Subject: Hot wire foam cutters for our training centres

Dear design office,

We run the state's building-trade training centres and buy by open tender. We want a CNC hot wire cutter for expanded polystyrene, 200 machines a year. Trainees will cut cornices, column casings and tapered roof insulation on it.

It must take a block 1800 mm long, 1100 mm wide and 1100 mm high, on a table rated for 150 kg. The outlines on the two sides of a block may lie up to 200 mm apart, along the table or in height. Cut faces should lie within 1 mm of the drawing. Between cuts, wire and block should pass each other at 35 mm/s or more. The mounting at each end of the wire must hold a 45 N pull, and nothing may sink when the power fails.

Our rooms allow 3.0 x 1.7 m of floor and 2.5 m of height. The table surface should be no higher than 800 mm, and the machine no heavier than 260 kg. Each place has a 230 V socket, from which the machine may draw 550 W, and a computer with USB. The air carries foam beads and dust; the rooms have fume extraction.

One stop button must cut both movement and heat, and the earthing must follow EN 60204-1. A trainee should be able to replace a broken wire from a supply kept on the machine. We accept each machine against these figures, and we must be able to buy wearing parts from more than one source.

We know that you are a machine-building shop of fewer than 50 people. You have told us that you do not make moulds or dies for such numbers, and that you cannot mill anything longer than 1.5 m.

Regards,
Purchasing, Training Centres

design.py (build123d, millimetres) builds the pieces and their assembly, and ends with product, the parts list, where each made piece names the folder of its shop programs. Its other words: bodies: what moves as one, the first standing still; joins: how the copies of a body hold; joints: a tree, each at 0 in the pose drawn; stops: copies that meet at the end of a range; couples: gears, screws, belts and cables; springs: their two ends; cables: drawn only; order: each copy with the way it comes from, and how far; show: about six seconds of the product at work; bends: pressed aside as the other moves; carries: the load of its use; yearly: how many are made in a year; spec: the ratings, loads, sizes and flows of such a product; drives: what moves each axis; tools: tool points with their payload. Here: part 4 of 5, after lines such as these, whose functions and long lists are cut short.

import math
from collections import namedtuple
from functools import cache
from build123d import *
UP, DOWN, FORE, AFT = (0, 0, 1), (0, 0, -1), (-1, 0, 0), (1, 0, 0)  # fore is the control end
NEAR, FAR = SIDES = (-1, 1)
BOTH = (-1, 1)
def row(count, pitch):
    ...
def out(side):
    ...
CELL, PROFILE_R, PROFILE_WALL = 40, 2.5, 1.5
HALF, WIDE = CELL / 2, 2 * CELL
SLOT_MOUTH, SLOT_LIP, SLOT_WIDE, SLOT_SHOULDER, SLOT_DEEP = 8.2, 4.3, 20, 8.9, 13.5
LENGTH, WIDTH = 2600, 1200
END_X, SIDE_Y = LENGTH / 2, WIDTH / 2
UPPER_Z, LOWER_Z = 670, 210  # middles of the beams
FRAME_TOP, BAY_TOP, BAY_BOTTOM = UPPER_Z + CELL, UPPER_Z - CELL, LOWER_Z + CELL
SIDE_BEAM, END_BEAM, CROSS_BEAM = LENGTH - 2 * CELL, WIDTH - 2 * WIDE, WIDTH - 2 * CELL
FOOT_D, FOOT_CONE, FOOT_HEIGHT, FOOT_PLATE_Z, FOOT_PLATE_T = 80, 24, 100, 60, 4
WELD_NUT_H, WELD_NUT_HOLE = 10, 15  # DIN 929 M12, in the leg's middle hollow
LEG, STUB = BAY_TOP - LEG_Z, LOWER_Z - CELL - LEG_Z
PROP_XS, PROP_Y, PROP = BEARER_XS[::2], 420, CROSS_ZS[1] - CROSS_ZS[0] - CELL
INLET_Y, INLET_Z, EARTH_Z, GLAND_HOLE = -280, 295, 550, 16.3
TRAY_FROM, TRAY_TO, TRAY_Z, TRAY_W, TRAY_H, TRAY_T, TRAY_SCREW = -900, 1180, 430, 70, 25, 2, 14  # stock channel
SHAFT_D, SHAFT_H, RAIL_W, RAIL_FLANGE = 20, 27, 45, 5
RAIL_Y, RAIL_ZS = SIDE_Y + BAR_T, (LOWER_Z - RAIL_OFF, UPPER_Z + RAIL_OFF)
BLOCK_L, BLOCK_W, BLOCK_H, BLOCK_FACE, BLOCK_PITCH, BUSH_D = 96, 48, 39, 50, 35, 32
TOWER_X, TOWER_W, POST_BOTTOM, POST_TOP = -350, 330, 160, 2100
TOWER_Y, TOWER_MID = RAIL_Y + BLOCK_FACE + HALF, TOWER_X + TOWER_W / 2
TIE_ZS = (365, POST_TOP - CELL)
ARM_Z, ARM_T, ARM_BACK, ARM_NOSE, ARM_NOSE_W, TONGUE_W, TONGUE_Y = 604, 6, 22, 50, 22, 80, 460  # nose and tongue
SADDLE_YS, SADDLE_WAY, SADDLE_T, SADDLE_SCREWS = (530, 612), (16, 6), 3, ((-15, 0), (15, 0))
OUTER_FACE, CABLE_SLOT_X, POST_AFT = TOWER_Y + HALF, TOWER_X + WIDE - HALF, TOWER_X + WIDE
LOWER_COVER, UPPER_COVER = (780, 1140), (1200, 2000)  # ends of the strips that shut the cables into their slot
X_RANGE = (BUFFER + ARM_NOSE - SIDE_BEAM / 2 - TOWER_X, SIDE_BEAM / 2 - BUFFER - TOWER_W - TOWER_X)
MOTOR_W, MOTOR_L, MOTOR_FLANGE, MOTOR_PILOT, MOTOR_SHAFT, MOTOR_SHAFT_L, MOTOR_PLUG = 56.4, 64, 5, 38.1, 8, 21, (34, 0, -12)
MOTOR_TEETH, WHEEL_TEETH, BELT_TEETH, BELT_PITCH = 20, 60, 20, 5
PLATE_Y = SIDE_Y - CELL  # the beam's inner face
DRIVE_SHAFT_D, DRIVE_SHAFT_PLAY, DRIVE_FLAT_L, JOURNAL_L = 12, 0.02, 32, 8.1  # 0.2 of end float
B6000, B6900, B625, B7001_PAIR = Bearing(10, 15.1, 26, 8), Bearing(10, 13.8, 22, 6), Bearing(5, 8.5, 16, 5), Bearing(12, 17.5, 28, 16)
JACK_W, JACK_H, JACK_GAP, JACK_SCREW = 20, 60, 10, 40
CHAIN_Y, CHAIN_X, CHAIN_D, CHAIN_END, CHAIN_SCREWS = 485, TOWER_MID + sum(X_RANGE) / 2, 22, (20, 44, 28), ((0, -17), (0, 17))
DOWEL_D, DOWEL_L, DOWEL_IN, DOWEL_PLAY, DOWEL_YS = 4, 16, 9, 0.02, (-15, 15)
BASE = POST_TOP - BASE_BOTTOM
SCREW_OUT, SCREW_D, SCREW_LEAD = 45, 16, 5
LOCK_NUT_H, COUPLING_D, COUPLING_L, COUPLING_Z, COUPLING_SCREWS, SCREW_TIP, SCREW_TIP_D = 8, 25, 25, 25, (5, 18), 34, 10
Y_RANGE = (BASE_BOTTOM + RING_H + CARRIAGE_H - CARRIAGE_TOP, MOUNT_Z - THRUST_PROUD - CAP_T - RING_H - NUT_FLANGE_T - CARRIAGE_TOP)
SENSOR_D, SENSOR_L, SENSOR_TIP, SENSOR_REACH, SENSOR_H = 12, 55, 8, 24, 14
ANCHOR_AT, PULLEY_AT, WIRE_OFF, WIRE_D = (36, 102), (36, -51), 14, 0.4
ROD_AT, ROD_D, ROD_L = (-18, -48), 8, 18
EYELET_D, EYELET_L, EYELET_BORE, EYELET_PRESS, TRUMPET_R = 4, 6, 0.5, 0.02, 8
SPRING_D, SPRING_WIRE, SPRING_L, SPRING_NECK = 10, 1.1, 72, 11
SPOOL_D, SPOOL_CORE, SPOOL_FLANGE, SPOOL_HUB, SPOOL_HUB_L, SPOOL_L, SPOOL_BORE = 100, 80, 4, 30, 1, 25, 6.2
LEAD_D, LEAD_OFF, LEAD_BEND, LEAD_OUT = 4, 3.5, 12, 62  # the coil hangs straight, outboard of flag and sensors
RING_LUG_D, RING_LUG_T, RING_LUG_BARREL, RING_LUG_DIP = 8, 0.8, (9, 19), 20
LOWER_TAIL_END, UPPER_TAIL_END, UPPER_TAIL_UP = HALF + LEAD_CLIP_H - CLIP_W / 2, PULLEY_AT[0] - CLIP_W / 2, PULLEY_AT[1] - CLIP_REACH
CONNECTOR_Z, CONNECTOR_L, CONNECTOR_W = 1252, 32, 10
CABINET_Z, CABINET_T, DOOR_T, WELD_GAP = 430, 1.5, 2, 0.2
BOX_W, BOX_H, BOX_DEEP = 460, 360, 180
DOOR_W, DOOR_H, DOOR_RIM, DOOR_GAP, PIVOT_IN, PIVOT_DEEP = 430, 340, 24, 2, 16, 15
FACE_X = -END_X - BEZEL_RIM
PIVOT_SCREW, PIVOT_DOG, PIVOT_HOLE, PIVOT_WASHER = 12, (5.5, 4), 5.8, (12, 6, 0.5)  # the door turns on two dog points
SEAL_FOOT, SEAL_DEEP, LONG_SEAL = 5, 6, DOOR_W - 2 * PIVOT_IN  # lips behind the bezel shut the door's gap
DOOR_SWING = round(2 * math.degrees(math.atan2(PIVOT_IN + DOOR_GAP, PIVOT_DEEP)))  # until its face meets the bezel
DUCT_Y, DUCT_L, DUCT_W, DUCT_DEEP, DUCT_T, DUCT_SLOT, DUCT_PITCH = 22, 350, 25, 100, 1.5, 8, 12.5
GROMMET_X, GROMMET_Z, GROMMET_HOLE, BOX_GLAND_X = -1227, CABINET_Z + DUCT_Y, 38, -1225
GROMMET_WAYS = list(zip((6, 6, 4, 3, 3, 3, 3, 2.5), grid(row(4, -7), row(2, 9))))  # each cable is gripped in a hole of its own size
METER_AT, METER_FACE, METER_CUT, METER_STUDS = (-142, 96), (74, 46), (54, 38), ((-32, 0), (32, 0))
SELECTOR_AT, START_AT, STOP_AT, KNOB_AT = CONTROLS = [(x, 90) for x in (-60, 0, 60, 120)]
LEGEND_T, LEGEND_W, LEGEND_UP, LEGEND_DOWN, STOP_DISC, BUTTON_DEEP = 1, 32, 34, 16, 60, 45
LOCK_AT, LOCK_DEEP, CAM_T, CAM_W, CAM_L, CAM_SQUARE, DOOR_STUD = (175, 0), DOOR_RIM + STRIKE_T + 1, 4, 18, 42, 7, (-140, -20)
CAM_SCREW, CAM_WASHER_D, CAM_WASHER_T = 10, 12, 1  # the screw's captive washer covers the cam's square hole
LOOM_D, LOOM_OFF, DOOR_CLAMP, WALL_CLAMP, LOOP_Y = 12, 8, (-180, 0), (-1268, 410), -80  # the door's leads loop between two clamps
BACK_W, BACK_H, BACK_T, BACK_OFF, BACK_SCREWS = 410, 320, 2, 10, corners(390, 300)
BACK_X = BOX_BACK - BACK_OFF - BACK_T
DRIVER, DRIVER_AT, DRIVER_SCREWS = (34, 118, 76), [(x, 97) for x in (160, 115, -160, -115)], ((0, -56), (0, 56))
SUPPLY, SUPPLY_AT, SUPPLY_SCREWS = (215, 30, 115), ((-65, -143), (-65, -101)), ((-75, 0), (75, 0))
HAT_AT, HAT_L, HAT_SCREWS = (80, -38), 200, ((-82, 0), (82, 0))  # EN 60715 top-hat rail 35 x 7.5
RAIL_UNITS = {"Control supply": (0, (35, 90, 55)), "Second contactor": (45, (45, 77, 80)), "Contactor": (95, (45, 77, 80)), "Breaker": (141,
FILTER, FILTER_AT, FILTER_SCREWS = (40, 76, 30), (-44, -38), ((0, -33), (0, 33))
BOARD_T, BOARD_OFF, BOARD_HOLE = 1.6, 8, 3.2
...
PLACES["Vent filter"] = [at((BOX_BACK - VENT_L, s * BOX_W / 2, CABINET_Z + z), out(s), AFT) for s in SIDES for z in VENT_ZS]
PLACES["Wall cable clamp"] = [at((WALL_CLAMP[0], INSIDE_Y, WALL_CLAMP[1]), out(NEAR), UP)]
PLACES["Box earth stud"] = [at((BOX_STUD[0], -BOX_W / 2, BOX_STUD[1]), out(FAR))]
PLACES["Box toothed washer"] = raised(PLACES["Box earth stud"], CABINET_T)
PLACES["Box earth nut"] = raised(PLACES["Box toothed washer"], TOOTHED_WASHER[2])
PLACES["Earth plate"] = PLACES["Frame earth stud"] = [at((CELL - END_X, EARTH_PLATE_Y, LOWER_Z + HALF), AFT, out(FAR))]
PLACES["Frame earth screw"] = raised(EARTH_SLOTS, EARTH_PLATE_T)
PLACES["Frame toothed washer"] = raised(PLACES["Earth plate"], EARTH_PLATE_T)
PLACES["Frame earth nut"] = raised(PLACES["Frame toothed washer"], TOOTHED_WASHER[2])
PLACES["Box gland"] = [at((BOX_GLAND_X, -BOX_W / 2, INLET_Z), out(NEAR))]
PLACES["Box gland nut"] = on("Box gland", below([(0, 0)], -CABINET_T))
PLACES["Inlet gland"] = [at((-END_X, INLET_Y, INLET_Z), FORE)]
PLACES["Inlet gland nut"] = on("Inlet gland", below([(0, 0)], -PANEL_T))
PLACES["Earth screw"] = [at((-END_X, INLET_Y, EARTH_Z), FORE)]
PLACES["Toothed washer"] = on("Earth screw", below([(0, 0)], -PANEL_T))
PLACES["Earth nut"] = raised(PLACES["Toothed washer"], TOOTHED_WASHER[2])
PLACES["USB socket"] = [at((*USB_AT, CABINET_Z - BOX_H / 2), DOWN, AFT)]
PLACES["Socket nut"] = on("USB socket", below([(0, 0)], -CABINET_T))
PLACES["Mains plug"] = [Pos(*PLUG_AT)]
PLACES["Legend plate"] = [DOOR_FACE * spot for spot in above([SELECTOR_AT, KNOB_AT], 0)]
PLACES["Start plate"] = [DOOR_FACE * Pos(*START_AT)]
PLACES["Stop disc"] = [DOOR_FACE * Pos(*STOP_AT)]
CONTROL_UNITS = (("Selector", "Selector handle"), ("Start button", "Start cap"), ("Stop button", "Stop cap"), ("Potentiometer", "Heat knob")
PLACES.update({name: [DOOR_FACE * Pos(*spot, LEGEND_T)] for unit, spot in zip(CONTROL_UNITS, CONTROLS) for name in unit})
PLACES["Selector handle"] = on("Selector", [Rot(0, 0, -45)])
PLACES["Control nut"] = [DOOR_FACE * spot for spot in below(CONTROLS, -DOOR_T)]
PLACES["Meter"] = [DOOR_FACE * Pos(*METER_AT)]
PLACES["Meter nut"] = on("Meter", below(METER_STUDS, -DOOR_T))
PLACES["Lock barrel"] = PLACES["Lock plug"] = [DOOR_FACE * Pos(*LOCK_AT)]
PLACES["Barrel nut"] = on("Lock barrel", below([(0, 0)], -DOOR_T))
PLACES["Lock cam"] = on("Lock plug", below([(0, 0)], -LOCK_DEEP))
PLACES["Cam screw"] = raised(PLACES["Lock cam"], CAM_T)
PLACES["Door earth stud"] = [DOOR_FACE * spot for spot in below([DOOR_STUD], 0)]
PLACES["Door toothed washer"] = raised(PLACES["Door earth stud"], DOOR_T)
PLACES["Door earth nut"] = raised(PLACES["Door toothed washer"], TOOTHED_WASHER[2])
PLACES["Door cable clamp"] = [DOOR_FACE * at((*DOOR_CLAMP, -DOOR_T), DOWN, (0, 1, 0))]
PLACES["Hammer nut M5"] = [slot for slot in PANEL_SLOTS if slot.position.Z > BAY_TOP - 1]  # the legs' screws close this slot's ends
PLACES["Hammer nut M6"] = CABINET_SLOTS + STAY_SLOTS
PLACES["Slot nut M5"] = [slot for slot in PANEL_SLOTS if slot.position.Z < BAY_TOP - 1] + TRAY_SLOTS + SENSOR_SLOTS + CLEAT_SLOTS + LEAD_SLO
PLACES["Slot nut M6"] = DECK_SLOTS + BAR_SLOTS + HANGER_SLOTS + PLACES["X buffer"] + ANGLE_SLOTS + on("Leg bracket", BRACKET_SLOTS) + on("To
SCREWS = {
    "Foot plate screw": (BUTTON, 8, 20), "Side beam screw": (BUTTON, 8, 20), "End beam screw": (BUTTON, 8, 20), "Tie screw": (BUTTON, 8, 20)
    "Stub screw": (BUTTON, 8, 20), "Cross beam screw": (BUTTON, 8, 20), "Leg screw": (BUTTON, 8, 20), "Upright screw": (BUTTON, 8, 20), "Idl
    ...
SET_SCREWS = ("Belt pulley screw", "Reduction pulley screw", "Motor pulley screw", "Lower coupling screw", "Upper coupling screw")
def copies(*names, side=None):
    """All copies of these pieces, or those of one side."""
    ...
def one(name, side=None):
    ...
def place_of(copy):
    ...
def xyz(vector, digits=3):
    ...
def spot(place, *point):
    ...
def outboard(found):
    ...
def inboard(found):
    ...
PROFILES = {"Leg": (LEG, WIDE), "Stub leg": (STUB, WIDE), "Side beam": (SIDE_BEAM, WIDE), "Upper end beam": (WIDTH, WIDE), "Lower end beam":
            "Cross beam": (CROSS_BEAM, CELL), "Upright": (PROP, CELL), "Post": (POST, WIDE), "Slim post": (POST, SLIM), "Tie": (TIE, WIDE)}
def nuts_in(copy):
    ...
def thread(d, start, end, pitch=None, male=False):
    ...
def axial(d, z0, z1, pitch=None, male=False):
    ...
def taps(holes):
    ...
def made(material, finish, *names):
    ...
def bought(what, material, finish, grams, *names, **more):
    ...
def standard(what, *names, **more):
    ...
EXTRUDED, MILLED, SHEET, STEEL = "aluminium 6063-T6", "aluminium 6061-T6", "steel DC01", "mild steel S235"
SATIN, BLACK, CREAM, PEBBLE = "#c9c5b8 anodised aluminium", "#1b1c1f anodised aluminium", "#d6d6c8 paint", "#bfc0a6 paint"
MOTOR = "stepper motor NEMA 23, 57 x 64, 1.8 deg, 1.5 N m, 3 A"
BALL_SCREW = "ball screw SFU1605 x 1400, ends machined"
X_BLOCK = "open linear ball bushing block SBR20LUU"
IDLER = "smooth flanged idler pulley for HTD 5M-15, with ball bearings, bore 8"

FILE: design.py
THRUST = "angular-contact bearing pair 7001 DF 12 x 28 x 16"
SENSOR = "inductive sensor M12 x 1, 4 mm, NPN NC, 24 V 10 mA"
LOCK = "quarter-turn cam lock M16 with key"
SELECTOR, START, STOP, POT = ("rotary main switch 22 mm, two poles, 250 V 10 A", "push button 22 mm NO, 24 V 3 A", "latching emergency stop button 22 mm NC, 24 V 3 A",
                              "panel potentiometer 22 mm 10k with off switch 24 V 1 A and knob")
CONTROL_THREAD = axial(22, 0, -16, 1, True)
PIECES = {
    **made(EXTRUDED, SATIN, *PROFILES, "Rail bar", "Arm angle", "Lift base"),
    **made(EXTRUDED, "aluminium", "Near tray", "Far tray"),
    **made(MILLED, "aluminium", "Drive plate", "Motor plate", "Idler plate", "Jack block", "Pillar", "Idler spacer", "Cabinet spacer",
           "Guide pulley", "Pulley spacer", "Spring anchor"),
    **made(MILLED, BLACK, "Motor mount", "End plate", "Carriage"),
    **made("aluminium 5052-H32", SATIN, "Lift cleat"),
    **made("aluminium 5052-H32", "aluminium", "Panel stay"),
    **made("aluminium 5052-H32", BLACK, "Wire plate"),
    **made("plywood", "plywood", "Deck board"),
    **made("rubber", "#48494d rubber", "Deck mat"),
    **made(SHEET, CREAM, "Side panel", "Front panel", "Inlet panel", "Rear panel"),
    **made(SHEET, PEBBLE, "Cabinet box", "Bezel", "Door", "Door strike"),
    **made(STEEL, PEBBLE, "Pivot block"),
    **made(STEEL, "zinc steel", "Lock cam", "Bearing cap"),
    **made(STEEL, "#c9c5b8 paint", "Foot plate"),
    **made(SHEET, "zinc steel", "Sensor bracket", "Lead bracket"),
    **made(SHEET, "blackened steel", "Flag"),
    **made("galvanised steel DX51D", "zinc steel", "Back plate", "Earth plate"),
    **made(STEEL, "black paint", "Drive arm"),
    **made("steel C45", "blackened steel", "Drive shaft"),
    **made("phenolic laminate", "#b4502a plastic", "Insulator"),
    **made("brass C360", "nickel", "Contact rod"),
    **made("acetal (POM)", "#f4f1e6 plastic", "Spool"),
    **made("ABS", "white plastic", "Legend plate"),
    **made("ABS", "#f5c20a plastic", "Stop disc"),
    "Start plate": {"folder": "legend_plate", "material": "ABS", "finish": "#f5c20a plastic"},
    **made("FR4", "green plastic", "Motion board", "Heat board"),
    **{name: {"bought": f"{kind} M{d}x{length}"} for name, (kind, d, length) in SCREWS.items()},
    **standard(f"ISO4026 M4x{SET_SCREW}", *SET_SCREWS),
    **bought(f"dog-point set screw ISO 4028 M8 x {PIVOT_SCREW}", "steel", "zinc steel", 3, "Pivot screw", threads=axial(8, 0, PIVOT_DOG[1] - PIVOT_SCREW, male=True)),
    **bought(f"button head screw M4 x {CAM_SCREW} with captive washer {CAM_WASHER_D} x {CAM_WASHER_T}", "steel", "zinc steel", 2, "Cam screw",
             threads=axial(4, 0, CAM_WASHER_T - CAM_SCREW, male=True)),
    **bought("thrust washer 6 x 12 x 0.5", "PTFE", "white plastic", 0.1, "Pivot washer"),
    **standard(f"ISO2338 {DOWEL_D}x{DOWEL_L}", "Dowel"),
    **standard("ISO10642 M6x25", "Deck screw"),
    **standard("ISO4032 M12", "Foot nut"),
    **bought("hexagon weld nut DIN 929 M12", "steel", "steel", 14, "Weld nut", threads=axial(12, 0, WELD_NUT_H)),
    **standard("ISO7040 M6", "Spool nut"),
    **standard("ISO7040 M5", "Pulley nut", "Lead grip nut"),
    **standard("ISO4035 M6", "Axle nut"),
    **standard(f"ISO4017 M5x{JACK_SCREW}", "Jack screw"),
    **standard("ISO4032 M5", "Jack nut", "Earth nut", "Door earth nut", "Box earth nut", "Frame earth nut"),
    **bought("toothed lock washer DIN 6798 A 5.3", "spring steel", "zinc steel", 0.25, "Toothed washer", "Door toothed washer", "Box toothed washer", "Frame toothed washer"),
    **standard("ISO4032 M3", "Meter nut"),
    **standard("ISO4035 M12x1", "Sensor nut"),
    **standard("ISO4035 M16x1.5", "Box gland nut", "Inlet gland nut", "Barrel nut"),
    **standard("ISO7089 M4", "X motor washer"),
    **standard("ISO4032 M4", "X motor nut"),
    **standard("CLINCH M4", "Back plate nut"),
    **standard("CLINCH M5", "Stay nut"),
    **standard("CLINCH M6", "Cabinet nut"),
    **bought("large washer ISO 7093 M6", "steel", "zinc steel", 2.8, "Spool washer"),
    **bought("large washer ISO 7093 M5", "steel", "zinc steel", 1.2, "Panel washer"),
    **bought("fibre friction washer 13 x 30 x 1", "phenolic laminate", "#5a2c20 plastic", 0.8, "Friction washer"),

    **bought("stack of six disc springs DIN 2093 18 x 6.2 x 0.6, in three nested pairs, free height 5.4", "spring steel", "blackened steel", 6.4, "Spool spring"),
    **standard(f"STANDOFF M4x{BACK_OFF}", "Plate standoff"),
    **standard(f"STANDOFF M3x{BOARD_OFF}", "Board standoff"),
    **standard("STUD M5x10", "Door earth stud", "Box earth stud", "Frame earth stud"),
    **standard("GLAND M16", "Box gland", "Inlet gland", finish="white plastic"),
    **standard("BEARING 6000", "Shaft bearing outer", "Shaft bearing inner"),
    **standard("BEARING 6900", "Tail bearing outer", "Tail bearing inner"),
    **standard("BEARING 625", "Pulley bearing outer", "Pulley bearing inner"),
    **bought("roll-in T-slot nut M5 with sprung ball, slot 8", "steel", "zinc steel", 9, "Slot nut M5", threads=axial(5, SLOT_NUT_TOP, SLOT_NUT_BOTTOM)),
    **bought("roll-in T-slot nut M6 with sprung ball, slot 8", "steel", "zinc steel", 9, "Slot nut M6", threads=axial(6, SLOT_NUT_TOP, SLOT_NUT_BOTTOM)),
    **bought("hammer-head T-slot nut M5, slot 8", "steel", "zinc steel", 5, "Hammer nut M5", threads=axial(5, SLOT_NUT_TOP, HAMMER_NUT_BOTTOM)),
    **bought("hammer-head T-slot nut M6, slot 8", "steel", "zinc steel", 4.5, "Hammer nut M6", threads=axial(6, SLOT_NUT_TOP, HAMMER_NUT_BOTTOM)),
    **bought("levelling foot M12 x 100, disc 80", "steel", "chrome", 260, "Foot", threads=axial(12, FOOT_HEIGHT, FOOT_CONE + 7, male=True)),
    **bought("die-cast corner bracket 4040", "aluminium", "aluminium", 40, "Leg bracket", "Tower bracket", "Cabinet bracket"),
    **bought("snap-in cover strip for slot 8, 360 long", "PP", "black plastic", 5, "Lower slot cover"),
    **bought("snap-in cover strip for slot 8, 800 long", "PP", "black plastic", 11, "Upper slot cover"),
    **bought("flat cable saddle 16 x 6", "PA6", "black plastic", 1.5, "Cable saddle"),
    **bought("self-adhesive vinyl edge tape", "PVC", "#fff200 plastic", 2, "End tape", "Side tape"),
    **bought("supported shaft rail SBR20 x 2600", "steel", "stainless steel", 8600, "X rail"),
    **bought(X_BLOCK, "aluminium", "aluminium", 270, "X block", threads=taps(BLOCK_HOLES)),
    **bought(X_BLOCK, "steel", "black plastic", 130, "Ball bushing"),
    **bought("rubber buffer 20 x 20 with M6 stud", "rubber", "black rubber", 14, "X buffer", threads=axial(6, 0, -10, male=True)),
    **bought("polyurethane buffer ring 18 x 28 x 6", "TPU", "#8f8f88 plastic", 2.6, "Upper buffer", "Lower buffer"),
    **bought(MOTOR, "steel", "black paint", 640, "X motor", "Lift motor"),
    **bought(MOTOR, "steel", "steel", 210, "X motor shaft", "Lift motor shaft"),
    **bought("timing pulley HTD 3M, 20 teeth, bore 8", "aluminium", "aluminium", 16, "Motor pulley", threads=taps(hub_taps(MOTOR_HUB, MOTOR_SHAFT))),
    **bought("timing pulley HTD 3M, 60 teeth, bore 12", "aluminium", "aluminium", 120, "Reduction pulley", threads=taps(hub_taps(WHEEL_HUB, DRIVE_SHAFT_D))),
    **bought("timing pulley HTD 5M, 20 teeth, bore 12", "aluminium", "aluminium", 36, "Belt pulley", threads=taps(hub_taps(WHEEL_HUB, DRIVE_SHAFT_D))),
    **bought(IDLER, "aluminium", "aluminium", 35, "Idler"),
    **bought(IDLER, "steel", "steel", 10, "Idler sleeve"),
    **bought("timing belt HTD 300-3M-15", "rubber", "black rubber", 12, "Short belt"),
    **bought("steel-corded timing belt HTD 5M-15, 4920 long", "TPU", "black rubber", 340, "Long belt"),
    **bought("belt clamp plate HTD 5M-15", "aluminium", "aluminium", 58, "Belt clamp"),
    **bought("drag chain end bracket 24 x 24", "PA6", "black plastic", 15, "Fixed chain end", "Moving chain end", threads=taps(CHAIN_END_HOLES)),
    **bought("miniature linear guide rail MGN12 x 1325", "steel", "stainless steel", 860, "Lift rail"),
    **bought("linear ball guide block MGN12H", "steel", "steel", 54, "Lift block", threads=taps(SLIDER_HOLES)),
    **bought(BALL_SCREW, "steel", "steel", 1900, "Ball screw", threads=axial(12, B7001_PAIR.width + LOCK_NUT_H, B7001_PAIR.width - 2, 1, True)),
    **bought(BALL_SCREW, "steel", "steel", 190, "Ball nut"),
    **bought(THRUST, "steel", "steel", 28, "Thrust bearing outer"),
    **bought(THRUST, "steel", "steel", 14, "Thrust bearing inner"),
    **bought("bearing lock nut M12 x 1", "steel", "blackened steel", 8, "Lock nut", threads=axial(12, 0, LOCK_NUT_H - 1, 1)),
    **bought("flexible shaft coupling 25 x 25, bores 8 and 10", "aluminium", "aluminium", 28, "Coupling", threads=taps(COUPLING_HOLES)),
    **bought(SENSOR, "brass", "chrome", 22, "Sensor", threads=axial(12, SENSOR_REACH - SENSOR_TIP, SENSOR_REACH - SENSOR_L + 8, 1, True)),
    **bought(SENSOR, "PBT-GF30", "#f08a3c plastic", 2, "Sensor tip"),
    **bought("extension spring with hooks 1.1 x 10, free length 58, 0.56 N/mm, 5 N initial tension", "spring steel", "blackened steel", 8, "Wire spring"),
    **bought("polished wire guide eyelet 4 x 6, bore 0.5", "tungsten carbide", "steel", 1, "Eyelet"),
    **bought("retractile coiled lead 1.5 mm2, polyurethane", "TPU", "#e2d266 plastic", 55, "Coiled lead"),
    **bought("rubber-lined P-clip for 4 mm cable, M5", "steel", "zinc steel", 2.5, "Upper lead clip", "Lower lead clip"),
    **bought("crimp ring terminal M4, 1.5 mm2", "copper", "zinc steel", 1.5, "Lead lug"),
    **bought("latching in-line connector with fixing lug, one pole, 60 V 15 A", "PA6", "light grey plastic", 6, "Lead connector"),
    **bought("stepper driver DM542, 20 to 50 V, 4.2 A", "aluminium", "black paint", 230, "Driver"),
    **bought("enclosed power supply 230 V to 36 V 350 W", "aluminium", "aluminium", 760, "Motor supply", threads=taps(SUPPLY_HOLES)),
    **bought("enclosed power supply 230 V to 36 V 200 W", "aluminium", "aluminium", 660, "Wire supply", threads=taps(SUPPLY_HOLES)),
    **bought("top-hat rail 35 x 7.5 x 200", "steel", "zinc steel", 67, "Hat rail"),
    **bought("mains filter 250 V 6 A", "steel", "zinc steel", 90, "Mains filter"),
    **bought("clip-on rail power supply 230 V to 24 V 36 W", "PC V0", "dark grey plastic", 120, "Control supply"),
    **bought("clip-on contactor 9 A, coil 24 V, one NO auxiliary and one NC mirror contact", "PA6 V0", "light grey plastic", 330, "Second contactor", "Contactor"),
    **bought("clip-on circuit breaker, two poles, C10 230 V", "PA6 V0", "white plastic", 210, "Breaker"),
    **bought("clip-on earth terminal block, 8 ways", "PA6 V0", "#7fb23a plastic", 45, "Earth block"),
    **bought("membrane grommet 38 for eight cables", "rubber", "black rubber", 8, "Grommet"),
    **bought("self-adhesive cable clamp 12", "PA6", "white plastic", 2, "Wall cable clamp", "Door cable clamp"),
    **bought("dust filter 66 x 66 with magnet frame, 0.5 mesh", "PVC", "black plastic", 8, "Vent filter"),
    **bought(f"self-adhesive lip seal 8 x 6, {DOOR_H} long", "rubber EPDM", "black rubber", 6, "Side seal"),
    **bought(f"self-adhesive lip seal 8 x 6, {LONG_SEAL} long", "rubber EPDM", "black rubber", 7, "Long seal"),
    **bought(f"slotted wiring duct 25 x 100, {DUCT_L} long", "PVC", "grey plastic", 85, "Duct"),
    **bought(f"snap-on lid for wiring duct 25, {DUCT_L} long", "PVC", "grey plastic", 18, "Duct lid"),
    **bought("moulded mains plug with earth, 250 V 10 A", "PVC", "black plastic", 45, "Mains plug"),
    **bought("panel socket USB B, 22 mm", "PA6", "black plastic", 15, "USB socket", threads=CONTROL_THREAD),
    **bought("ring nut M22 x 1", "PA6", "black plastic", 2, "Control nut", "Socket nut", threads=axial(22, 0, 5, 1)),
    **bought(SELECTOR, "PA6", "chrome", 30, "Selector", threads=CONTROL_THREAD),
    **bought(SELECTOR, "PA6", "black plastic", 5, "Selector handle"),
    **bought(START, "PA6", "chrome", 30, "Start button", threads=CONTROL_THREAD),
    **bought(START, "PC", "#12805a plastic", 3, "Start cap"),
    **bought(STOP, "PA6", "chrome", 35, "Stop button", threads=CONTROL_THREAD),
    **bought(STOP, "PA6", "#dc2a22 plastic", 12, "Stop cap"),
    **bought(POT, "PA6", "chrome", 30, "Potentiometer", threads=CONTROL_THREAD),
    **bought(POT, "ABS", "black plastic", 8, "Heat knob"),
    **bought("digital panel voltmeter 0 to 50 V, isolated input", "ABS", "#25262b plastic", 45, "Meter", threads=[thread(3, (x, y, 0), (x, y, -8), male=True) for x, y in METER_STUDS]),
    **bought(LOCK, "zinc", "chrome", 25, "Lock barrel", threads=axial(16, 0, 1 - LOCK_DEEP, 1.5, True)),
    **bought(LOCK, "zinc", "chrome", 20, "Lock plug", threads=taps(LOCK_HOLES)),
}
for blackened in ("Rail screw", "Cleat post screw", "Lift rail screw", "Lift motor screw", "Mount screw", "Flag screw"):
    PIECES[blackened]["finish"] = "blackened steel"
for plated in ("Wire plate screw", "Pulley screw", "Contact screw", "Spool nut", "Cleat base screw", "Leg bracket screw", "Tower bracket screw",
               "Lead bracket screw", "Lead grip screw"):
    PIECES[plated]["finish"] = "zinc steel"

# ---- Bodies, joints and drives
WHICH, NUMBER = {NEAR: "near", FAR: "far"}, {NEAR: 1, FAR: 2}
SENSOR_SET = ("Sensor bracket", "Sensor screw", "Sensor", "Sensor tip", "Sensor nut")
HOLDING_TORQUE, RUNNING_TORQUE, EFFICIENCY, JOG = 1500, 800, 0.9, 42  # N mm, N mm at 500 rpm, mm a second
BELT_FEED, REDUCTION = BELT_TEETH * BELT_PITCH, WHEEL_TEETH / MOTOR_TEETH
BODIES, JOINS, JOINTS, STOPS, COUPLES, DRIVES = {"frame": []}, [], [], [], [], []


def hinge(name, on_body, moves, copy, axis, **more):
    return {"name": name, "type": "hinge", "on": on_body, "moves": moves, "at": xyz(place_of(copy).position), "axis": list(axis), **more}


def drive(joint, motor, side, feed):
    force = 2 * math.pi * EFFICIENCY / feed
    return {"joint": joint, "by": [one(motor, side), one(f"{motor} shaft", side)], "rated": int(RUNNING_TORQUE * force), "peak": int(HOLDING_TORQUE * force), "speed": JOG}


def joined(first, second, how, side=None):
    return [[a, b, how] for a, b in zip(copies(first, side=side), copies(second, side=side))]


for s in SIDES:
    w, x_axis, y_axis = WHICH[s], f"X{NUMBER[s]}", f"Y{NUMBER[s]}"
    tower, carriage = f"{w} tower", f"{w} carriage"
    BODIES[tower] = copies(
        "Post", "Slim post", "Tie", "Tie screw", "Tower bracket", "Tower bracket screw", "X block", "Ball bushing", "Block bolt", "Arm angle", "Angle screw", "Drive arm",
        "Arm screw", "Belt clamp", "Clamp screw", "Moving chain end", "Moving chain screw", "Lift base", "Lift cleat", "Cleat post screw", "Cleat base screw",
        "Lift rail", "Lift rail screw", "Motor mount", "Mount screw", "Thrust bearing outer", "Bearing cap", "Cap screw", "Upper buffer", "Lift motor",
        "Lift motor screw", "Lower buffer", "End plate", "End plate screw", "Tail bearing outer", "Dowel", "Cable saddle", "Saddle screw", "Lower slot cover",
        "Upper slot cover", "Lead bracket", "Lead bracket screw", "Lower lead clip", "Lead grip screw", "Lead grip nut", "Lead connector", "Coiled lead", side=s,
    ) + outboard(copies("Slot nut M5", "Slot nut M6", *SENSOR_SET, side=s))
    BODIES[carriage] = copies(
        "Carriage", "Lift block", "Carriage screw", "Ball nut", "Flange screw", "Flag", "Flag screw", "Insulator", "Insulator screw", "Wire plate",
        "Wire plate screw", "Pulley spacer", "Pulley bearing inner", "Pulley screw", "Pulley nut", "Upper lead clip", "Lead lug", "Contact rod", "Contact screw",
        "Eyelet", "Spring anchor", "Anchor screw", "Wire spring", "Spool screw", "Axle nut", "Friction washer", "Spool washer",
        "Spool spring", "Spool nut", side=s)
    BODIES[f"{w} lift rotor"] = copies("Ball screw", "Thrust bearing inner", "Tail bearing inner", "Lock nut", "Coupling", "Lower coupling screw",
                                       "Upper coupling screw", "Lift motor shaft", side=s)
    BODIES[f"{w} drive shaft"] = copies("Drive shaft", "Shaft bearing inner", "Belt pulley", "Belt pulley screw", "Reduction pulley", "Reduction pulley screw", side=s)
    BODIES[f"{w} X rotor"] = copies("X motor shaft", "Motor pulley", "Motor pulley screw", side=s)
    BODIES[f"{w} idler"] = copies("Idler", side=s)
    BODIES[f"{w} guide pulley"] = copies("Guide pulley", "Pulley bearing outer", side=s)
    JOINTS += [
        {"name": x_axis, "type": "slide", "on": "frame", "moves": tower, "at": [TOWER_MID, s * (RAIL_Y + SHAFT_H), RAIL_ZS[1]], "axis": list(AFT), "range": list(X_RANGE)},
        {"name": y_axis, "type": "slide", "on": tower, "moves": carriage, "at": xyz(place_of(one("Lift block", s)).position), "axis": list(UP), "range": list(Y_RANGE)},
        hinge(f"{x_axis} shaft", "frame", f"{w} drive shaft", one("Belt pulley", s), out(FAR)),
        hinge(f"{x_axis} rotor", "frame", f"{w} X rotor", one("X motor", s), out(FAR)),
        hinge(f"{x_axis} idler", "frame", f"{w} idler", one("Idler", s), out(FAR)),
        hinge(f"{y_axis} rotor", tower, f"{w} lift rotor", one("Ball screw", s), UP),
        hinge(f"{w} wire pulley", carriage, f"{w} guide pulley", one("Guide pulley", s), AFT),
    ]
    STOPS += [{"joint": x_axis, "at": end, "between": [one("Drive arm", s), buffer]} for end, buffer in zip(X_RANGE, copies("X buffer", side=s))]
    STOPS += [{"joint": y_axis, "at": end, "between": copies(*pair, side=s)} for end, pair in zip(Y_RANGE, (("Carriage", "Lower buffer"), ("Ball nut", "Upper buffer")))]
    COUPLES += [
        {"follows": f"{x_axis} shaft", "drive": x_axis, "ratio": 360 / BELT_FEED, "between": copies("Belt clamp", "Belt pulley", side=s), "belt": one("Long belt", s)},
        {"follows": f"{x_axis} rotor", "drive": f"{x_axis} shaft", "ratio": REDUCTION, "between": copies("Motor pulley", "Reduction pulley", side=s), "belt": one("Short belt", s)},
        {"follows": f"{x_axis} idler", "drive": f"{x_axis} shaft", "ratio": 1, "between": copies("Idler", "Belt pulley", side=s), "belt": one("Long belt", s)},
        {"follows": f"{y_axis} rotor", "drive": y_axis, "ratio": -360 / SCREW_LEAD, "between": copies("Ball screw", "Ball nut", side=s), "unit": True},
    ]
    DRIVES += [drive(x_axis, "X motor", s, BELT_FEED / REDUCTION), drive(y_axis, "Lift motor", s, SCREW_LEAD)]
    JOINS += [[ring, housing, "press"] for ring, housing in zip(copies("Shaft bearing outer", side=s), copies("Drive plate", "Motor plate", side=s))]

BODIES["door"] = copies("Door", "Legend plate", "Start plate", "Stop disc", *dict(CONTROL_UNITS), "Control nut", "Meter", "Meter nut", "Lock barrel",
                        "Barrel nut", "Door earth stud", "Door toothed washer", "Door earth nut", "Door cable clamp")
BODIES["lock"] = copies("Lock plug", "Lock cam", "Cam screw")
BODIES["spool"] = copies("Spool")
JOINTS += [
    hinge("door", "frame", "door", one("Pivot screw"), DOWN, range=[0, DOOR_SWING], after={"lock": 90}),
    hinge("lock", "door", "lock", one("Lock plug"), AFT, range=[0, 90], holds_by=copies("Lock plug", "Lock barrel")),
    hinge("spool", "far carriage", "spool", one("Spool"), AFT, holds_by=copies("Friction washer", "Spool")),
]
STOPS += [{"joint": "door", "at": 0, "between": copies("Door", "Door strike")}, {"joint": "door", "at": DOOR_SWING, "between": copies("Door", "Bezel")}]
CONTROL_MOVES = (("hinge", [-90, 0]), ("slide", [0, BUTTON_STROKE]), ("slide", [0, BUTTON_STROKE]), ("hinge", [-150, 150]))
for (unit, handle), (kind, travel) in zip(CONTROL_UNITS, CONTROL_MOVES):
    BODIES[handle.lower()] = copies(handle)
    JOINTS.append(hinge(handle.lower(), "door", handle.lower(), one(handle), AFT, type=kind, range=travel, holds_by=copies(handle, unit)))
JOINS += (
    joined("Pulley bearing outer", "Guide pulley", "press") + joined("Tail bearing inner", "Ball screw", "press")
    + joined("Upper buffer", "Bearing cap", "glue") + joined("Lower buffer", "End plate", "glue") + joined("Wire spring", "Spring anchor", "linked")
    + [[copy, one("Cabinet box"), "weld"] for copy in copies("Bezel", "Door strike", "Pivot block")]  # TIG stitches
    + joined("Door earth stud", "Door", "press") + joined("Frame earth stud", "Earth plate", "press") + joined("Eyelet", "Contact rod", "press")
    + joined("Weld nut", "Foot plate", "weld")
    + [[copy, one(owner, s), "press"] for s in SIDES for name, owner in (("Dowel", "Lift base"), ("Stay nut", "Side panel")) for copy in copies(name, side=s)]
    + [[copy, one("Post", s), "snap"] for s in SIDES for copy in copies("Lower slot cover", "Upper slot cover", side=s)]
    + joined("Duct lid", "Duct", "snap") + joined("Lower lead clip", "Coiled lead", "clamp")
    + [[copy, one("Bezel"), "glue"] for copy in copies("Side seal", "Long seal")]
    + joined("Wall cable clamp", "Cabinet box", "glue") + joined("Door cable clamp", "Door", "glue")
    + [[copy, one("Cabinet box"), "magnet"] for copy in copies("Vent filter")]
    + joined("Ball bushing", "X block", "press")  # sold fitted, and held by the block's own set screws
    + [[one("Deck mat"), copy, "glue"] for copy in copies("Deck board")]  # double-sided tape that peels, so the boards come off over the belts
    + [[one("Deck mat"), copy, "glue"] for copy in copies("End tape", "Side tape")]
    + [[copy, one("Cabinet box"), "press"] for copy in copies("Plate standoff", "Box earth stud", "Cabinet nut")]
    + [[copy, one("Cabinet box"), "snap"] for copy in copies("Grommet")]
    + [[copy, one("Back plate"), "press"] for copy in copies("Board standoff", "Back plate nut")]
    + [[copy, one("Hat rail"), "clamp"] for copy in copies(*RAIL_UNITS)]
)


# ---- Cables
def cable(d, finish, *runs):
    """A cable through runs of (body, points). Corners are rounded at four diameters, or at a point's fourth number."""
    points = [(body, Vector(*tuple(p)[:3]), (*p, 4 * d)[3]) for body, run in runs for p in run]
    legs = [b[1] - a[1] for a, b in zip(points, points[1:])]
    through = [[points[0][0], xyz(points[0][1]), xyz(legs[0].normalized())]]
    for k, (body, corner, radius) in enumerate(points[1:-1]):
        before, after = legs[k], legs[k + 1]
        room = min(before.length * (0.95 if k == 0 else 0.49), after.length * (0.95 if k == len(legs) - 2 else 0.49))
        cut = min(max(radius * math.tan(math.radians(before.get_angle(after)) / 2), d), room)
        through += [[body, xyz(corner + leg.normalized() * way * cut), xyz(leg.normalized())] for leg, way in ((before, -1), (after, 1))]
    return {"d": d, "finish": finish, "through": through + [[points[-1][0], xyz(points[-1][1]), xyz(legs[-1].normalized())]]}


def inside(x, y, depth):
    return spot(BACK_FACE, x, y, depth)


BOARD_LANE, CONTROL_LANE, POWER_LANE, MAINS_LANE = 50, 76, 84, 116  # each kind of wiring lies at its own distance before the back plate
MAINS, DC, SIGNAL, EARTH, SHEATH = "brown plastic", "red plastic", "grey plastic", "#7fb23a plastic", "black rubber"


def rail_terminal(name, end, shift=0):
    x, (_, height, depth) = RAIL_UNITS[name]
    return [(x + shift, HAT_AT[1] + end * height * 3 / 8, depth - 15)]


def filter_terminal(end, shift=0):
    return [(FILTER_AT[0] + shift, FILTER_AT[1] + end * 18, FILTER[2])]


def socket(board_at, socket_at):
    return [(board_at[0] + socket_at[0], board_at[1] + socket_at[1], BOARD_OFF - BACK_T + BOARD_T)]


def driver_plug(k, up):
    return [(DRIVER_AT[k][0], DRIVER_AT[k][1] + up, DRIVER[2])]


def driver_feed(k):
    x, y = DRIVER_AT[k]
    return [(x - math.copysign(aside, x), y - 18, DRIVER[2] - 7) for aside in (6, 23)]


def supply_terminal(k, depth):
    (x, y), end = SUPPLY_AT[k], SUPPLY[0] / 2
    return [(x + end, y, depth), (x + end + 50 - depth / 3 - 8 * k, y, depth)]


def lifted(terminal, lane):
    return [inside(*p) for p in terminal + [(*terminal[-1][:2], lane)]]


def ducted(terminal, lane, track=0):
    """From a terminal through the nearest slot into the duct."""
    x, y, _ = terminal[-1]
    slot = min(DUCT_PITCH * round(x / DUCT_PITCH), DUCT_L / 2 - DUCT_PITCH)
    return [inside(*p) for p in terminal + [(slot, y, lane), (slot, DUCT_Y + track, lane)]]


def link(d, finish, start, end, lane=MAINS_LANE, route=lifted):
    points = route(start, lane) + route(end, lane)[::-1]
    return cable(d, finish, ("frame", [p for p in points if points.count(p) == 1]))


def to_hinge(terminal, lane):
    return ducted(terminal, lane) + [inside(-195, DUCT_Y, lane)]


def door_leads(k, count, start, end, finish=SIGNAL, d=1.8):
    """A control's leads, side by side along the door, round the loop between the clamps at the hinge, and to the back plate."""
    x, y, depth = start
    leads = []
    for apart in row(count, 2):
        level, across = 64 - 5 * k - apart, 0.9 * (k - 3.5)

        def through_clamp(name, heights):
            place = place_of(one(name))
            return [spot(place, CABINET_Z + up - place.position.Z, across, LOOM_OFF + apart) for up in heights]

        on_door = [inside(x + apart, y, depth), inside(x + apart, y, depth - 13), inside(x + apart, level, 140)] + through_clamp("Door cable clamp", (level, LOOP_Y))
        in_box = through_clamp("Wall cable clamp", (LOOP_Y, DUCT_Y)) + [point - Vector(0, apart, 0) for point in end[::-1]]
        leads.append(cable(d, finish, ("door", on_door), ("frame", in_box)))
    return leads


def through_grommet(side, lane, start):
    """From a terminal along the duct and out of the cabinet's side, in one of eight lanes."""
    way = spot(place_of(one("Grommet", side)), *GROMMET_WAYS[lane][1])
    return ducted(start, BACK_X - way.X, way.Z - GROMMET_Z) + [way + Vector(out(side)) * (60 + 7 * lane)]


def into_tray(side, y, z):
    return [(TRAY_FROM - 150, side * (y - 110), z), (TRAY_FROM - 40, side * y, z)]


CHAIN_LOW, CHAIN_HIGH = TRAY_Z + TRAY_T + CHAIN_END[2] / 2, ARM_Z - CHAIN_END[2] / 2
CHAIN_R = (CHAIN_HIGH - CHAIN_LOW) / 2
CHAIN_BOW = CHAIN_X - X_RANGE[0] / 2 + CHAIN_R + CELL


def chain_bow(side, dy=0, dr=0):
    return [(CHAIN_BOW + dr, side * (CHAIN_Y + dy), z, CHAIN_R + dr) for z in (CHAIN_LOW - dr, CHAIN_HIGH + dr)]


def tower_cable(side, lane, start, *rest):
    """From the cabinet through tray and drag chain, under the arm's saddles, and round the loop between the posts."""
    d, (dy, dr, dx) = GROMMET_WAYS[lane][0], {0: (-4, -3, 1), 2: (4, -4, 6), 3: (4, 4, -3.5), 4: (-2, 5, -6.5)}[lane]
    y, x, on_arm = CHAIN_Y + dy, TOWER_MID + dx, ARM_Z + ARM_T + d / 2
    run = [(TOWER_MID + CELL, y, CHAIN_HIGH + dr), (x - WIDE, y, CHAIN_HIGH + dr), (x - WIDE, y, on_arm + 26), (x, y, on_arm + 8),
           (x, SADDLE_YS[0] - 10, on_arm), (x, SADDLE_YS[1] + 22, on_arm), (POST_AFT + 22 + dx, TOWER_Y + dy, on_arm),
           (POST_AFT + 85 + dx, TOWER_Y + 10 + dy, TIE_ZS[0] + 48, 30), (POST_AFT + 22 + dx, TOWER_Y + 14 + dy, TIE_ZS[0] + 48, 30), *rest]
    return cable(d, SHEATH, ("frame", through_grommet(side, lane, start) + into_tray(side, y, CHAIN_LOW - dr) + chain_bow(side, dy, dr)),
                 (f"{WHICH[side]} tower", [(p[0], side * p[1], *p[2:]) for p in run]))


def up_the_slot(z0, z1, aside, deep):
    """Round the guide post's corner, in at the slot's mouth, and up behind the cover."""
    return [(POST_AFT + 4, OUTER_FACE + 8, z0 - 140), (CABLE_SLOT_X, OUTER_FACE + 8, z0 - 45), (CABLE_SLOT_X, OUTER_FACE - SLOT_LIP, z0),
            *[(CABLE_SLOT_X + aside, OUTER_FACE - deep, z, 40) for z in (z0 + 25, z1)]]


def beside_motor_cable(z0, z1, aside):
    return up_the_slot(z0, z1 - 20, aside, 7) + [(CABLE_SLOT_X, OUTER_FACE - SLOT_LIP, z1)]


def side_cables(side):
    k = SIDES.index(side)
    limits = [socket(MOTION_AT, at_) for at_ in LIMIT_SOCKETS[4 * k:4 * k + 4]]
    fore, aft, low, high = [spot(place_of(copy), 0, 0, SENSOR_REACH - SENSOR_L) for copy in copies("Sensor", side=side)]
    x_plug, lift_plug = [spot(place_of(one(name, side)), *MOTOR_PLUG) for name in ("X motor", "Lift motor")]
    wire_x, wire_y = HEAT_SOCKETS["wire"]
    lane_y, lane_z = PROP_Y + HALF + 10, TRAY_Z + 4
    tail, plug_y = lead_ends(side, LOWER_TAIL_END)[0], OUTER_FACE + CONNECTOR_W / 2
    knee = (ROD_AT[1] - UPPER_TAIL_UP) / math.sin(math.radians(RING_LUG_DIP))
    into_lug = [spot(place_of(one("Lead lug", side)), along, 0, LEAD_OFF) for along in (knee, RING_LUG_BARREL[0])]

    def down_to(sensor, y):
        return [(sensor.X, side * y, lane_z), (sensor.X, side * y, sensor.Z + 20), sensor + Vector(0, 0, 20), sensor]

    return [
        cable(6, SHEATH, ("frame", through_grommet(side, 1, driver_plug(2 * k, -34)) + [(x_plug.X, side * 380, x_plug.Z - 30), x_plug - Vector(0, 0, 30), x_plug])),
        cable(3, SHEATH, ("frame", through_grommet(side, 5, limits[0]) + down_to(fore, PROP_Y))),
        cable(3, SHEATH, ("frame", through_grommet(side, 6, limits[1]) + into_tray(side, lane_y, lane_z) + down_to(aft, lane_y))),
        cable(CHAIN_D, "black plastic", ("frame", [(CHAIN_X, side * CHAIN_Y, CHAIN_LOW)] + chain_bow(side)), (f"{WHICH[side]} tower", [(TOWER_MID, side * CHAIN_Y, CHAIN_HIGH)])),
        tower_cable(side, 0, driver_plug(2 * k + 1, -34), *up_the_slot(700, POST_TOP + 22, 0, 10.4),
                    (TOWER_X + HALF, TOWER_Y, lift_plug.Z, 40), (lift_plug.X, TOWER_Y, lift_plug.Z)),
        tower_cable(side, 2, socket(HEAT_AT, (wire_x - 2.5 * side, wire_y)), *beside_motor_cable(725, LOWER_COVER[1] + 20, 6),
                    (CABLE_SLOT_X, plug_y + 2, UPPER_COVER[0] - 5), *[(tail.X, plug_y, CONNECTOR_Z - CONNECTOR_L / 2 - z) for z in (25, 0)]),
        cable(LEAD_D, PIECES["Coiled lead"]["finish"], (f"{WHICH[side]} tower", [(tail.X, side * plug_y, CONNECTOR_Z + CONNECTOR_L / 2), (tail.X, side * plug_y, tail.Z), tail])),
        cable(LEAD_D, PIECES["Coiled lead"]["finish"], (f"{WHICH[side]} carriage", [lead_ends(side, UPPER_TAIL_END)[1], *into_lug])),
        tower_cable(side, 3, limits[2], (POST_AFT + 4, OUTER_FACE + SENSOR_H, 600), (POST_AFT - 10, OUTER_FACE + SENSOR_H, low.Z), (low.X, OUTER_FACE + SENSOR_H, low.Z)),
        tower_cable(side, 4, limits[3], *beside_motor_cable(750, UPPER_COVER[1] + 12, -6), (CABLE_SLOT_X, OUTER_FACE + SENSOR_H, high.Z), (high.X, OUTER_FACE + SENSOR_H, high.Z)),
    ]

def hot_wire():
    def wrap(side, centre, radius, degrees):
        """A point on a round guide, from its outboard side downward, and the wire's way from the spool to the spring."""
        a = math.radians(degrees)
        point = on_head(side, (centre[0] + radius * math.cos(a), centre[1] - radius * math.sin(a)), WIRE_OFF)
        return [f"{WHICH[side]} carriage", xyz(point), xyz((0, -math.sin(a), -side * math.cos(a)))]

    def tangent(first, second):
        """Where the wire leaves one guide for the next. A guide is its centre and radius, negative if the wire runs over it."""
        span = Vector(second[0]) - Vector(first[0])
        return math.degrees(math.atan2(-span.Y, span.X) % math.tau - math.acos((first[1] - second[1]) / span.length))

    def over_guides(side, start):
        turns = [tangent(*pair) for pair in zip([start] + guides, guides)] + [90]
        return [wrap(side, *guide, a) for guide, first, last in zip(guides, turns, turns[1:]) for a in (first, (first + last) / 2, last)]

    spool = (ANCHOR_AT, (SPOOL_CORE + WIRE_D) / 2)
    guides = [(PULLEY_AT, WIRE_R), ((ROD_AT[0], ROD_AT[1] - TRUMPET_R), -TRUMPET_R)]
    eye = spot(PLACES["Wire spring"][0], 0, 0, SPRING_L + SPRING_D / 2)
    return {"d": WIRE_D, "finish": "steel", "through": [wrap(FAR, *spool, tangent(spool, guides[0])), *over_guides(FAR, spool),
                                                        *over_guides(NEAR, (ANCHOR_AT, 0))[::-1], ["near carriage", xyz(eye), xyz(-SPRING_WAY)]]}


DOOR_DEPTH = BACK_X - FACE_X
CONTROL_BACK = DOOR_DEPTH + LEGEND_T - BUTTON_DEEP
USB_BACK = spot(PLACES["USB socket"][0], 0, 0, -24)
CORD = [(PLUG_AT[0], PLUG_AT[1], 11), (PLUG_AT[0] - 70, PLUG_AT[1], 11, 28), (-END_X + 90, INLET_Y + 60, 150, 60), (-END_X - 62, INLET_Y + 10, 150, 50),
        (-END_X - 70, INLET_Y, INLET_Z, 44), (-END_X + 30, INLET_Y, INLET_Z), (BOX_GLAND_X, INLET_Y - 2, INLET_Z, 24)]
CABLES = [
    hot_wire(),
    *side_cables(NEAR),
    *side_cables(FAR),
    # Mains cord, three cores of 1 mm2; its earth core leaves the sheath behind the gland
    cable(7, SHEATH, ("frame", CORD + [(BOX_GLAND_X, -RAIL_UNITS["Breaker"][0], INLET_Z), inside(RAIL_UNITS["Breaker"][0], HAT_AT[1] - RAIL_UNITS["Breaker"][1][1] / 2, 40)])),
    cable(2.5, EARTH, ("frame", CORD + [(BOX_GLAND_X, 50 - BOX_W / 2, INLET_Z)] + lifted(rail_terminal("Earth block", -1), POWER_LANE)[::-1])),
    *door_leads(0, 1, (SELECTOR_AT[0] - 4, SELECTOR_AT[1], CONTROL_BACK), lifted(rail_terminal("Breaker", 1), MAINS_LANE), MAINS, 4),
    *door_leads(1, 1, (SELECTOR_AT[0] + 4, SELECTOR_AT[1], CONTROL_BACK), lifted(filter_terminal(1), MAINS_LANE), MAINS, 4),
    link(4, MAINS, filter_terminal(-1, -8), rail_terminal("Second contactor", 1)),
    link(4, MAINS, rail_terminal("Second contactor", -1, -14), rail_terminal("Contactor", 1)),
    link(4, MAINS, filter_terminal(-1, 8), rail_terminal("Control supply", -1)),
    *[link(4, MAINS, rail_terminal("Contactor", -1, 18 - 8 * k), supply_terminal(k, 12)) for k in range(2)],
    *[link(2.5, EARTH, rail_terminal("Earth block", -1, 8 * k - 4), supply_terminal(k, 22)) for k in range(2)],
    cable(2.5, EARTH, ("frame", through_grommet(NEAR, 7, rail_terminal("Earth block", 1, 4.5)) + [(-END_X + 45, INLET_Y, EARTH_Z), (-END_X + 12, INLET_Y, EARTH_Z)])),
    cable(2.5, EARTH, ("frame", through_grommet(FAR, 7, rail_terminal("Earth block", 1, -1.5)) + [spot(PLACES["Frame earth stud"][0], 0, 0, z) for z in (CELL, 10)])),
    cable(2.5, EARTH, ("frame", lifted(rail_terminal("Earth block", 1, 1.5), MAINS_LANE) + [spot(PLACES["Box earth stud"][0], 0, 0, z) for z in (30, 10)])),
    *door_leads(2, 1, (*DOOR_STUD, DOOR_DEPTH - 10), to_hinge(rail_terminal("Earth block", 1, -4.5), BOARD_LANE + 10), EARTH, 2.5),
    *[link(4, DC, supply_terminal(0, 34 + 10 * k), driver_feed(k), POWER_LANE + 4 * k, ducted) for k in range(4)],
    link(4, DC, supply_terminal(1, 60), socket(HEAT_AT, HEAT_SOCKETS["supply"]), POWER_LANE, ducted),
    link(3, DC, rail_terminal("Control supply", 1), socket(MOTION_AT, MOTION_SOCKETS["supply"]), BOARD_LANE + 5, ducted),
    link(2.5, DC, rail_terminal("Control supply", 1, 8), rail_terminal("Second contactor", 1, -14), CONTROL_LANE),
    link(3, DC, rail_terminal("Second contactor", -1, 14), rail_terminal("Contactor", -1, -14), CONTROL_LANE),  # coils and mirror contacts
    link(2.5, SIGNAL, rail_terminal("Contactor", 1, 9), socket(MOTION_AT, MOTION_SOCKETS["run"]), CONTROL_LANE + 4, ducted),
    link(3, SIGNAL, socket(MOTION_AT, MOTION_SOCKETS["heat"]), socket(HEAT_AT, HEAT_SOCKETS["motion"]), BOARD_LANE - 10, ducted),
    *[link(3, SIGNAL, socket(MOTION_AT, STEP_SOCKETS[k]), driver_plug(k, 26), DRIVER[2] + 14) for k in range(4)],
    *door_leads(3, 4, (*METER_AT, DOOR_DEPTH - 26), lifted(socket(HEAT_AT, HEAT_SOCKETS["meter"]), BOARD_LANE)),
    *door_leads(4, 2, (*START_AT, CONTROL_BACK), to_hinge(rail_terminal("Contactor", 1, 17), CONTROL_LANE)),
    *door_leads(5, 2, (*STOP_AT, CONTROL_BACK), to_hinge(rail_terminal("Contactor", 1, -7), CONTROL_LANE - 2), DC),
    *door_leads(6, 3, (*KNOB_AT, CONTROL_BACK), lifted(socket(HEAT_AT, HEAT_SOCKETS["knob"]), BOARD_LANE)),
    *door_leads(7, 2, (KNOB_AT[0], KNOB_AT[1] - 5, CONTROL_BACK), lifted(socket(HEAT_AT, HEAT_SOCKETS["switch"]), BOARD_LANE + 5)),
    cable(4, SIGNAL, ("frame", to_hinge(socket(MOTION_AT, MOTION_SOCKETS["usb"]), BOARD_LANE) + [USB_BACK + Vector(0, 0, 30), USB_BACK])),
]


# ---- Order of assembly
def put(found, way=None, travel=60):
    found = [found] if isinstance(found, str) else found
    return [{"put": found, **({"from": xyz(way, 6), "travel": travel} if way is not None else {})}] if found else []


def fit(found, travel=None, sense=1):
    """Each copy comes along its own Z; screws come from just beyond their length."""
    ways = {}
    for copy in [found] if isinstance(found, str) else found:
        name = copy.rpartition("-")[0]
        length = travel or (SCREWS[name][2] + 2 if name in SCREWS else 25)
        ways.setdefault((name, tuple(xyz(place_of(copy).z_axis.direction * sense, 6)), length), []).append(copy)
    return [step for (_, way, length), alike in ways.items() for step in put(alike, way, length)]


def group(name, steps, way, travel):
    return [{"group": name, "steps": steps}] + put(f"@{name}", way, travel)


def load(copy, nuts=None, sense=1):
    """Slides slot nuts into a profile from its open end."""
    return put(nuts_in(copy) if nuts is None else nuts, place_of(copy).z_axis.direction * sense, PROFILES[copy.rpartition("-")[0]][0])


def belonging(name, owner):
    """The copies of a piece that were placed on this copy of another."""
    kind, _, number = owner.rpartition("-")
    each = len(PLACES[name]) // len(PLACES[kind])
    return copies(name)[each * (int(number) - 1):each * int(number)]


def where(found, test):
    return [copy for copy in found if test(place_of(copy).position)]


def quarter_turned(nuts):
    return [{**step, "turn": {"at": xyz(place_of(nut).position), "axis": step["from"], "angle": 90}} for nut in nuts for step in fit(nut)]


def frame_steps():
    lower, upper = copies("Side beam")[0::2], copies("Side beam")[1::2]
    steps = put(lower)
    for beam, stub in zip(lower, copies("Stub leg")):
        steps += group(stub.lower(), put(stub) + load(stub) + fit(belonging("Stub screw", stub)), AFT, END_X + CELL)
        for e in BOTH:
            steps += put(where(nuts_in(beam), lambda p: e * p.X > 0), (e, 0, 0), SIDE_BEAM / 2)
        steps += fit(belonging("Side beam screw", beam))
    for tie in where(copies("Cross beam"), lambda p: p.Z < BAY_BOTTOM):
        x, trestle = place_of(tie).position.X, put(tie)
        for side, prop in zip(SIDES, where(copies("Upright"), lambda p: abs(p.X - x) < CELL)):
            trestle += group(prop.lower(), put(prop) + load(prop) + fit(belonging("Upright screw", prop)), out(side), SIDE_Y - PROP_Y)
        steps += group(tie.lower(), trestle + fit(belonging("Cross beam screw", tie)), AFT, END_X + CELL - x)
    for e, beam in zip(BOTH, copies("Lower end beam")):
        legs = where(copies("Leg"), lambda p: e * p.X > 0)
        steps += put(legs, UP, 200) + group(beam.lower(), put(beam) + load(beam) + fit(belonging("End beam screw", beam)), UP, LEG)
        steps += [step for leg in legs for end in BOTH for step in load(leg, where(nuts_in(leg), lambda p: end * (p.Z - LOWER_Z) > 0), end)]
    steps += fit(copies("Leg bracket"), 60) + fit(copies("Leg bracket screw"))
    for foot_plate, nut in zip(copies("Foot plate"), copies("Weld nut")):
        steps += group(foot_plate.lower(), put(foot_plate) + fit(nut), DOWN, 25)
    steps += fit(copies("Foot plate screw"))
    for foot, nut in zip(copies("Foot"), copies("Foot nut")):
        steps += group(foot.lower(), put(foot) + put(nut, UP), DOWN, 50)
    for bearer in where(copies("Cross beam"), lambda p: p.Z > BAY_TOP):
        steps += put(bearer, out(FAR), WIDTH) + load(bearer) + fit(belonging("Cross beam screw", bearer))
    for beam in upper:
        steps += put(beam, AFT, LENGTH)
        for e in BOTH:
            steps += put(where(nuts_in(beam), lambda p: e * p.X > 0), (e, 0, 0), SIDE_BEAM / 2)
        steps += fit(belonging("Side beam screw", beam))
    steps += fit(copies("Leg screw")) + put(copies("Upper end beam"), out(FAR), WIDTH) + quarter_turned(copies("Hammer nut M5", "Hammer nut M6"))
    return steps + fit(copies("Rail bar", "Bar screw", "X rail", "Rail screw", "X buffer"))


def panel_steps():
    steps = []
    for side, channel in zip(SIDES, copies("Near tray", "Far tray")):
        steps += group(channel.lower(), put(channel) + fit(copies("Fixed chain end", "Fixed chain screw", side=side), 50), out(side), 260)
        steps += [{"put": copies("Tray screw", side=side), "path": [[0, 14 * side, 0], [0, 0, 60]]}]
    steps += fit(copies("Rear panel"), 90, -1) + fit(copies("Front panel"), 200)
    steps += [{"put": copies("Inlet panel"), "path": [[42, 0, 0], [0, -30, 0], [150, 0, 0]]}]  # from behind, past the cabinet's gland
    for side, panel in zip(SIDES, copies("Side panel")):
        steps += group(panel.lower(), put(panel) + fit(copies("Stay nut", side=side)), out(side), 90)
        steps += [{"put": copies("Panel stay", side=side), "path": [[0, -30 * side, 0], [0, 0, -165], [0, -250 * side, 0]]}]  # under the tray
    steps += fit(copies("Stay foot screw"), 60)
    for outward in (FORE, AFT, out(NEAR), out(FAR)):
        steps += put(where(copies("Panel washer"), lambda p: p.dot(Vector(outward)) > (SIDE_BEAM / 2 + 1 if outward[0] else PLATE_Y)), -Vector(outward), 80)
    at_sides = where(copies("Panel screw", "Stay head screw"), lambda p: abs(p.Y) > PLATE_Y)
    steps += [{"put": [screw], "path": [xyz(place_of(screw).z_axis.direction * 60), [0, -math.copysign(250, place_of(screw).position.Y), 0]]} for screw in at_sides]
    steps += fit([screw for screw in copies("Panel screw") if screw not in at_sides], 60)
    steps += group("earth plate", put(copies("Earth plate")) + put(copies("Frame earth stud"), FORE), AFT, 40)
    return steps + fit(copies("Inlet gland", "Inlet gland nut", "Earth screw", "Toothed washer", "Earth nut", "Frame earth screw", "Frame toothed washer", "Frame earth nut", "Vent filter"), 40)


def sensor_steps(brackets):
    steps = []
    for bracket in brackets:
        sensor, tip = belonging("Sensor", bracket), belonging("Sensor tip", bracket)
        way = place_of(sensor[0]).z_axis.direction
        steps += group(bracket.lower(), put(bracket) + put(sensor + tip, way) + fit(belonging("Sensor nut", bracket), 35), place_of(bracket).z_axis.direction, 30)
    return steps + fit([screw for bracket in brackets for screw in belonging("Sensor screw", bracket)], 220)


def x_drive_steps(side):
    def mine(*names):
        return copies(*names, side=side)

    name, inward = WHICH[side], out(-side)
    outer_bearing, inner_bearing = map(list, zip(mine("Shaft bearing outer"), mine("Shaft bearing inner")))
    shaft = put(mine("Drive shaft")) + put(mine("Belt pulley"), out(side)) + put(mine("Reduction pulley"), inward) + fit(mine("Belt pulley screw", "Reduction pulley screw"))
    motor = put(mine("X motor", "X motor shaft")) + fit(mine("Motor pulley", "Motor pulley screw"))
    # The endless belt is laid round both wheels while the shaft's outer end is still free.
    unit = (put(mine("Motor plate")) + put(inner_bearing, out(side)) + group(f"{name} X motor", motor, inward, 40) + fit(mine("X motor screw"))
            + group(f"{name} shaft", shaft, out(side), 80) + fit(mine("X motor washer", "X motor nut"), 30) + [{"put": mine("Short belt"), "in_place": "wound"}]
            + put(mine("Pillar"), out(side), 80) + fit(mine("Inner pillar screw"))
            + group(f"{name} drive plate", put(mine("Drive plate")) + put(outer_bearing, inward), out(side), 30) + fit(mine("Outer pillar screw")))
    idler = put(mine("Idler plate")) + fit(mine("Idler spacer")) + put(mine("Idler", "Idler sleeve"), inward) + fit(mine("Idler screw"))
    return (group(f"{name} X drive", unit, inward, 60) + group(f"{name} idler", idler, inward, 60) + fit(mine("Jack block", "Hanger screw"))
            + group(f"{name} jack screw", put(mine("Jack screw")) + put(mine("Jack nut"), AFT), FORE, JACK_SCREW)
            + [{"put": mine("Long belt"), "in_place": "threaded"}] + sensor_steps(inboard(mine("Sensor bracket"))))

def tower_steps(side):
    def mine(*names):
        return copies(*names, side=side)

    name = WHICH[side]
    mount = (put(mine("Motor mount")) + put(mine("Thrust bearing outer", "Thrust bearing inner"), DOWN) + put(mine("Bearing cap"), DOWN)
             + fit(mine("Cap screw")) + put(mine("Upper buffer"), DOWN))
    tail = put(mine("End plate")) + put(mine("Tail bearing outer", "Tail bearing inner"), UP) + fit(mine("Lower buffer"))
    module = (put(mine("Lift base")) + fit(mine("Dowel", "Lift rail", "Lift rail screw")) + put(mine("Lift block"), UP, 130) + fit(mine("Carriage")) + fit(mine("Carriage screw"), 45)
              + put(mine("Ball screw", "Ball nut"), UP, BASE) + fit(mine("Flange screw")) + group(f"{name} tail", tail, DOWN, 30) + fit(mine("End plate screw"))
              + group(f"{name} mount", mount, UP, 60) + fit(mine("Mount screw")) + fit(mine("Lock nut", "Coupling", "Lower coupling screw"), 50)
              + put(mine("Lift motor", "Lift motor shaft"), UP) + fit(mine("Lift motor screw", "Upper coupling screw", "Flag", "Flag screw", "Insulator"))
              + fit(mine("Insulator screw"), 30))
    pulley = put(mine("Guide pulley")) + put(mine("Pulley bearing outer", "Pulley bearing inner"), FORE)
    head = (put(mine("Wire plate")) + fit(mine("Pulley spacer")) + group(f"{name} pulley", pulley, FORE, 20)
            + group(f"{name} contact", put(mine("Contact rod")) + fit(mine("Eyelet")), FORE, 30)
            + fit(mine("Pulley screw", "Upper lead clip", "Pulley nut", "Lead lug", "Contact screw", "Spring anchor", "Anchor screw"))
            + fit(mine("Spool screw", "Axle nut", "Friction washer", "Spool", "Spool washer", "Spool spring", "Spool nut"), 35))
    guide, stiffener = mine("Post", "Slim post")
    tower = put([guide, stiffener]) + load(guide) + load(stiffener, where(nuts_in(stiffener), lambda p: p.Z > TIE_ZS[0]))
    for tie, way in zip(mine("Tie"), (DOWN, UP)):
        tower += group(tie.lower(), put(tie) + load(tie) + fit(belonging("Tie screw", tie)), way, 260)
    tower += (load(stiffener, where(nuts_in(stiffener), lambda p: p.Z < TIE_ZS[0]), -1) + fit(mine("Tower bracket", "Tower bracket screw"), 60)
              + put(mine("Arm angle"), out(-side)) + fit(mine("Angle screw")) + put(mine("Drive arm"), UP) + fit(mine("Arm screw", "Cable saddle", "Saddle screw"))
              + group(f"{name} lift module", module, FORE, 40) + fit(mine("Lift cleat", "Cleat post screw", "Cleat base screw"))
              + fit(mine("Lead bracket", "Lead connector", "Lead bracket screw", "Lower lead clip", "Lead grip screw", "Lead grip nut"), 40)
              + sensor_steps(outboard(mine("Sensor bracket"))) + group(f"{name} wire head", head, FORE, 40) + fit(mine("Wire plate screw")))
    blocks = [step for pair in zip(mine("X block"), mine("Ball bushing")) for step in put(list(pair), AFT, END_X - TOWER_X + BLOCK_L)]
    return (blocks + group(f"{name} tower", tower, out(side), 220) + fit(mine("Block bolt"), 55)
            + put(mine("Belt clamp"), out(-side), 130) + fit(mine("Clamp screw")) + put(mine("Moving chain end"), out(-side), 130) + fit(mine("Moving chain screw"))
            + [{"put": mine("Coiled lead"), "in_place": "threaded"}] + fit(mine("Lower slot cover", "Upper slot cover")))
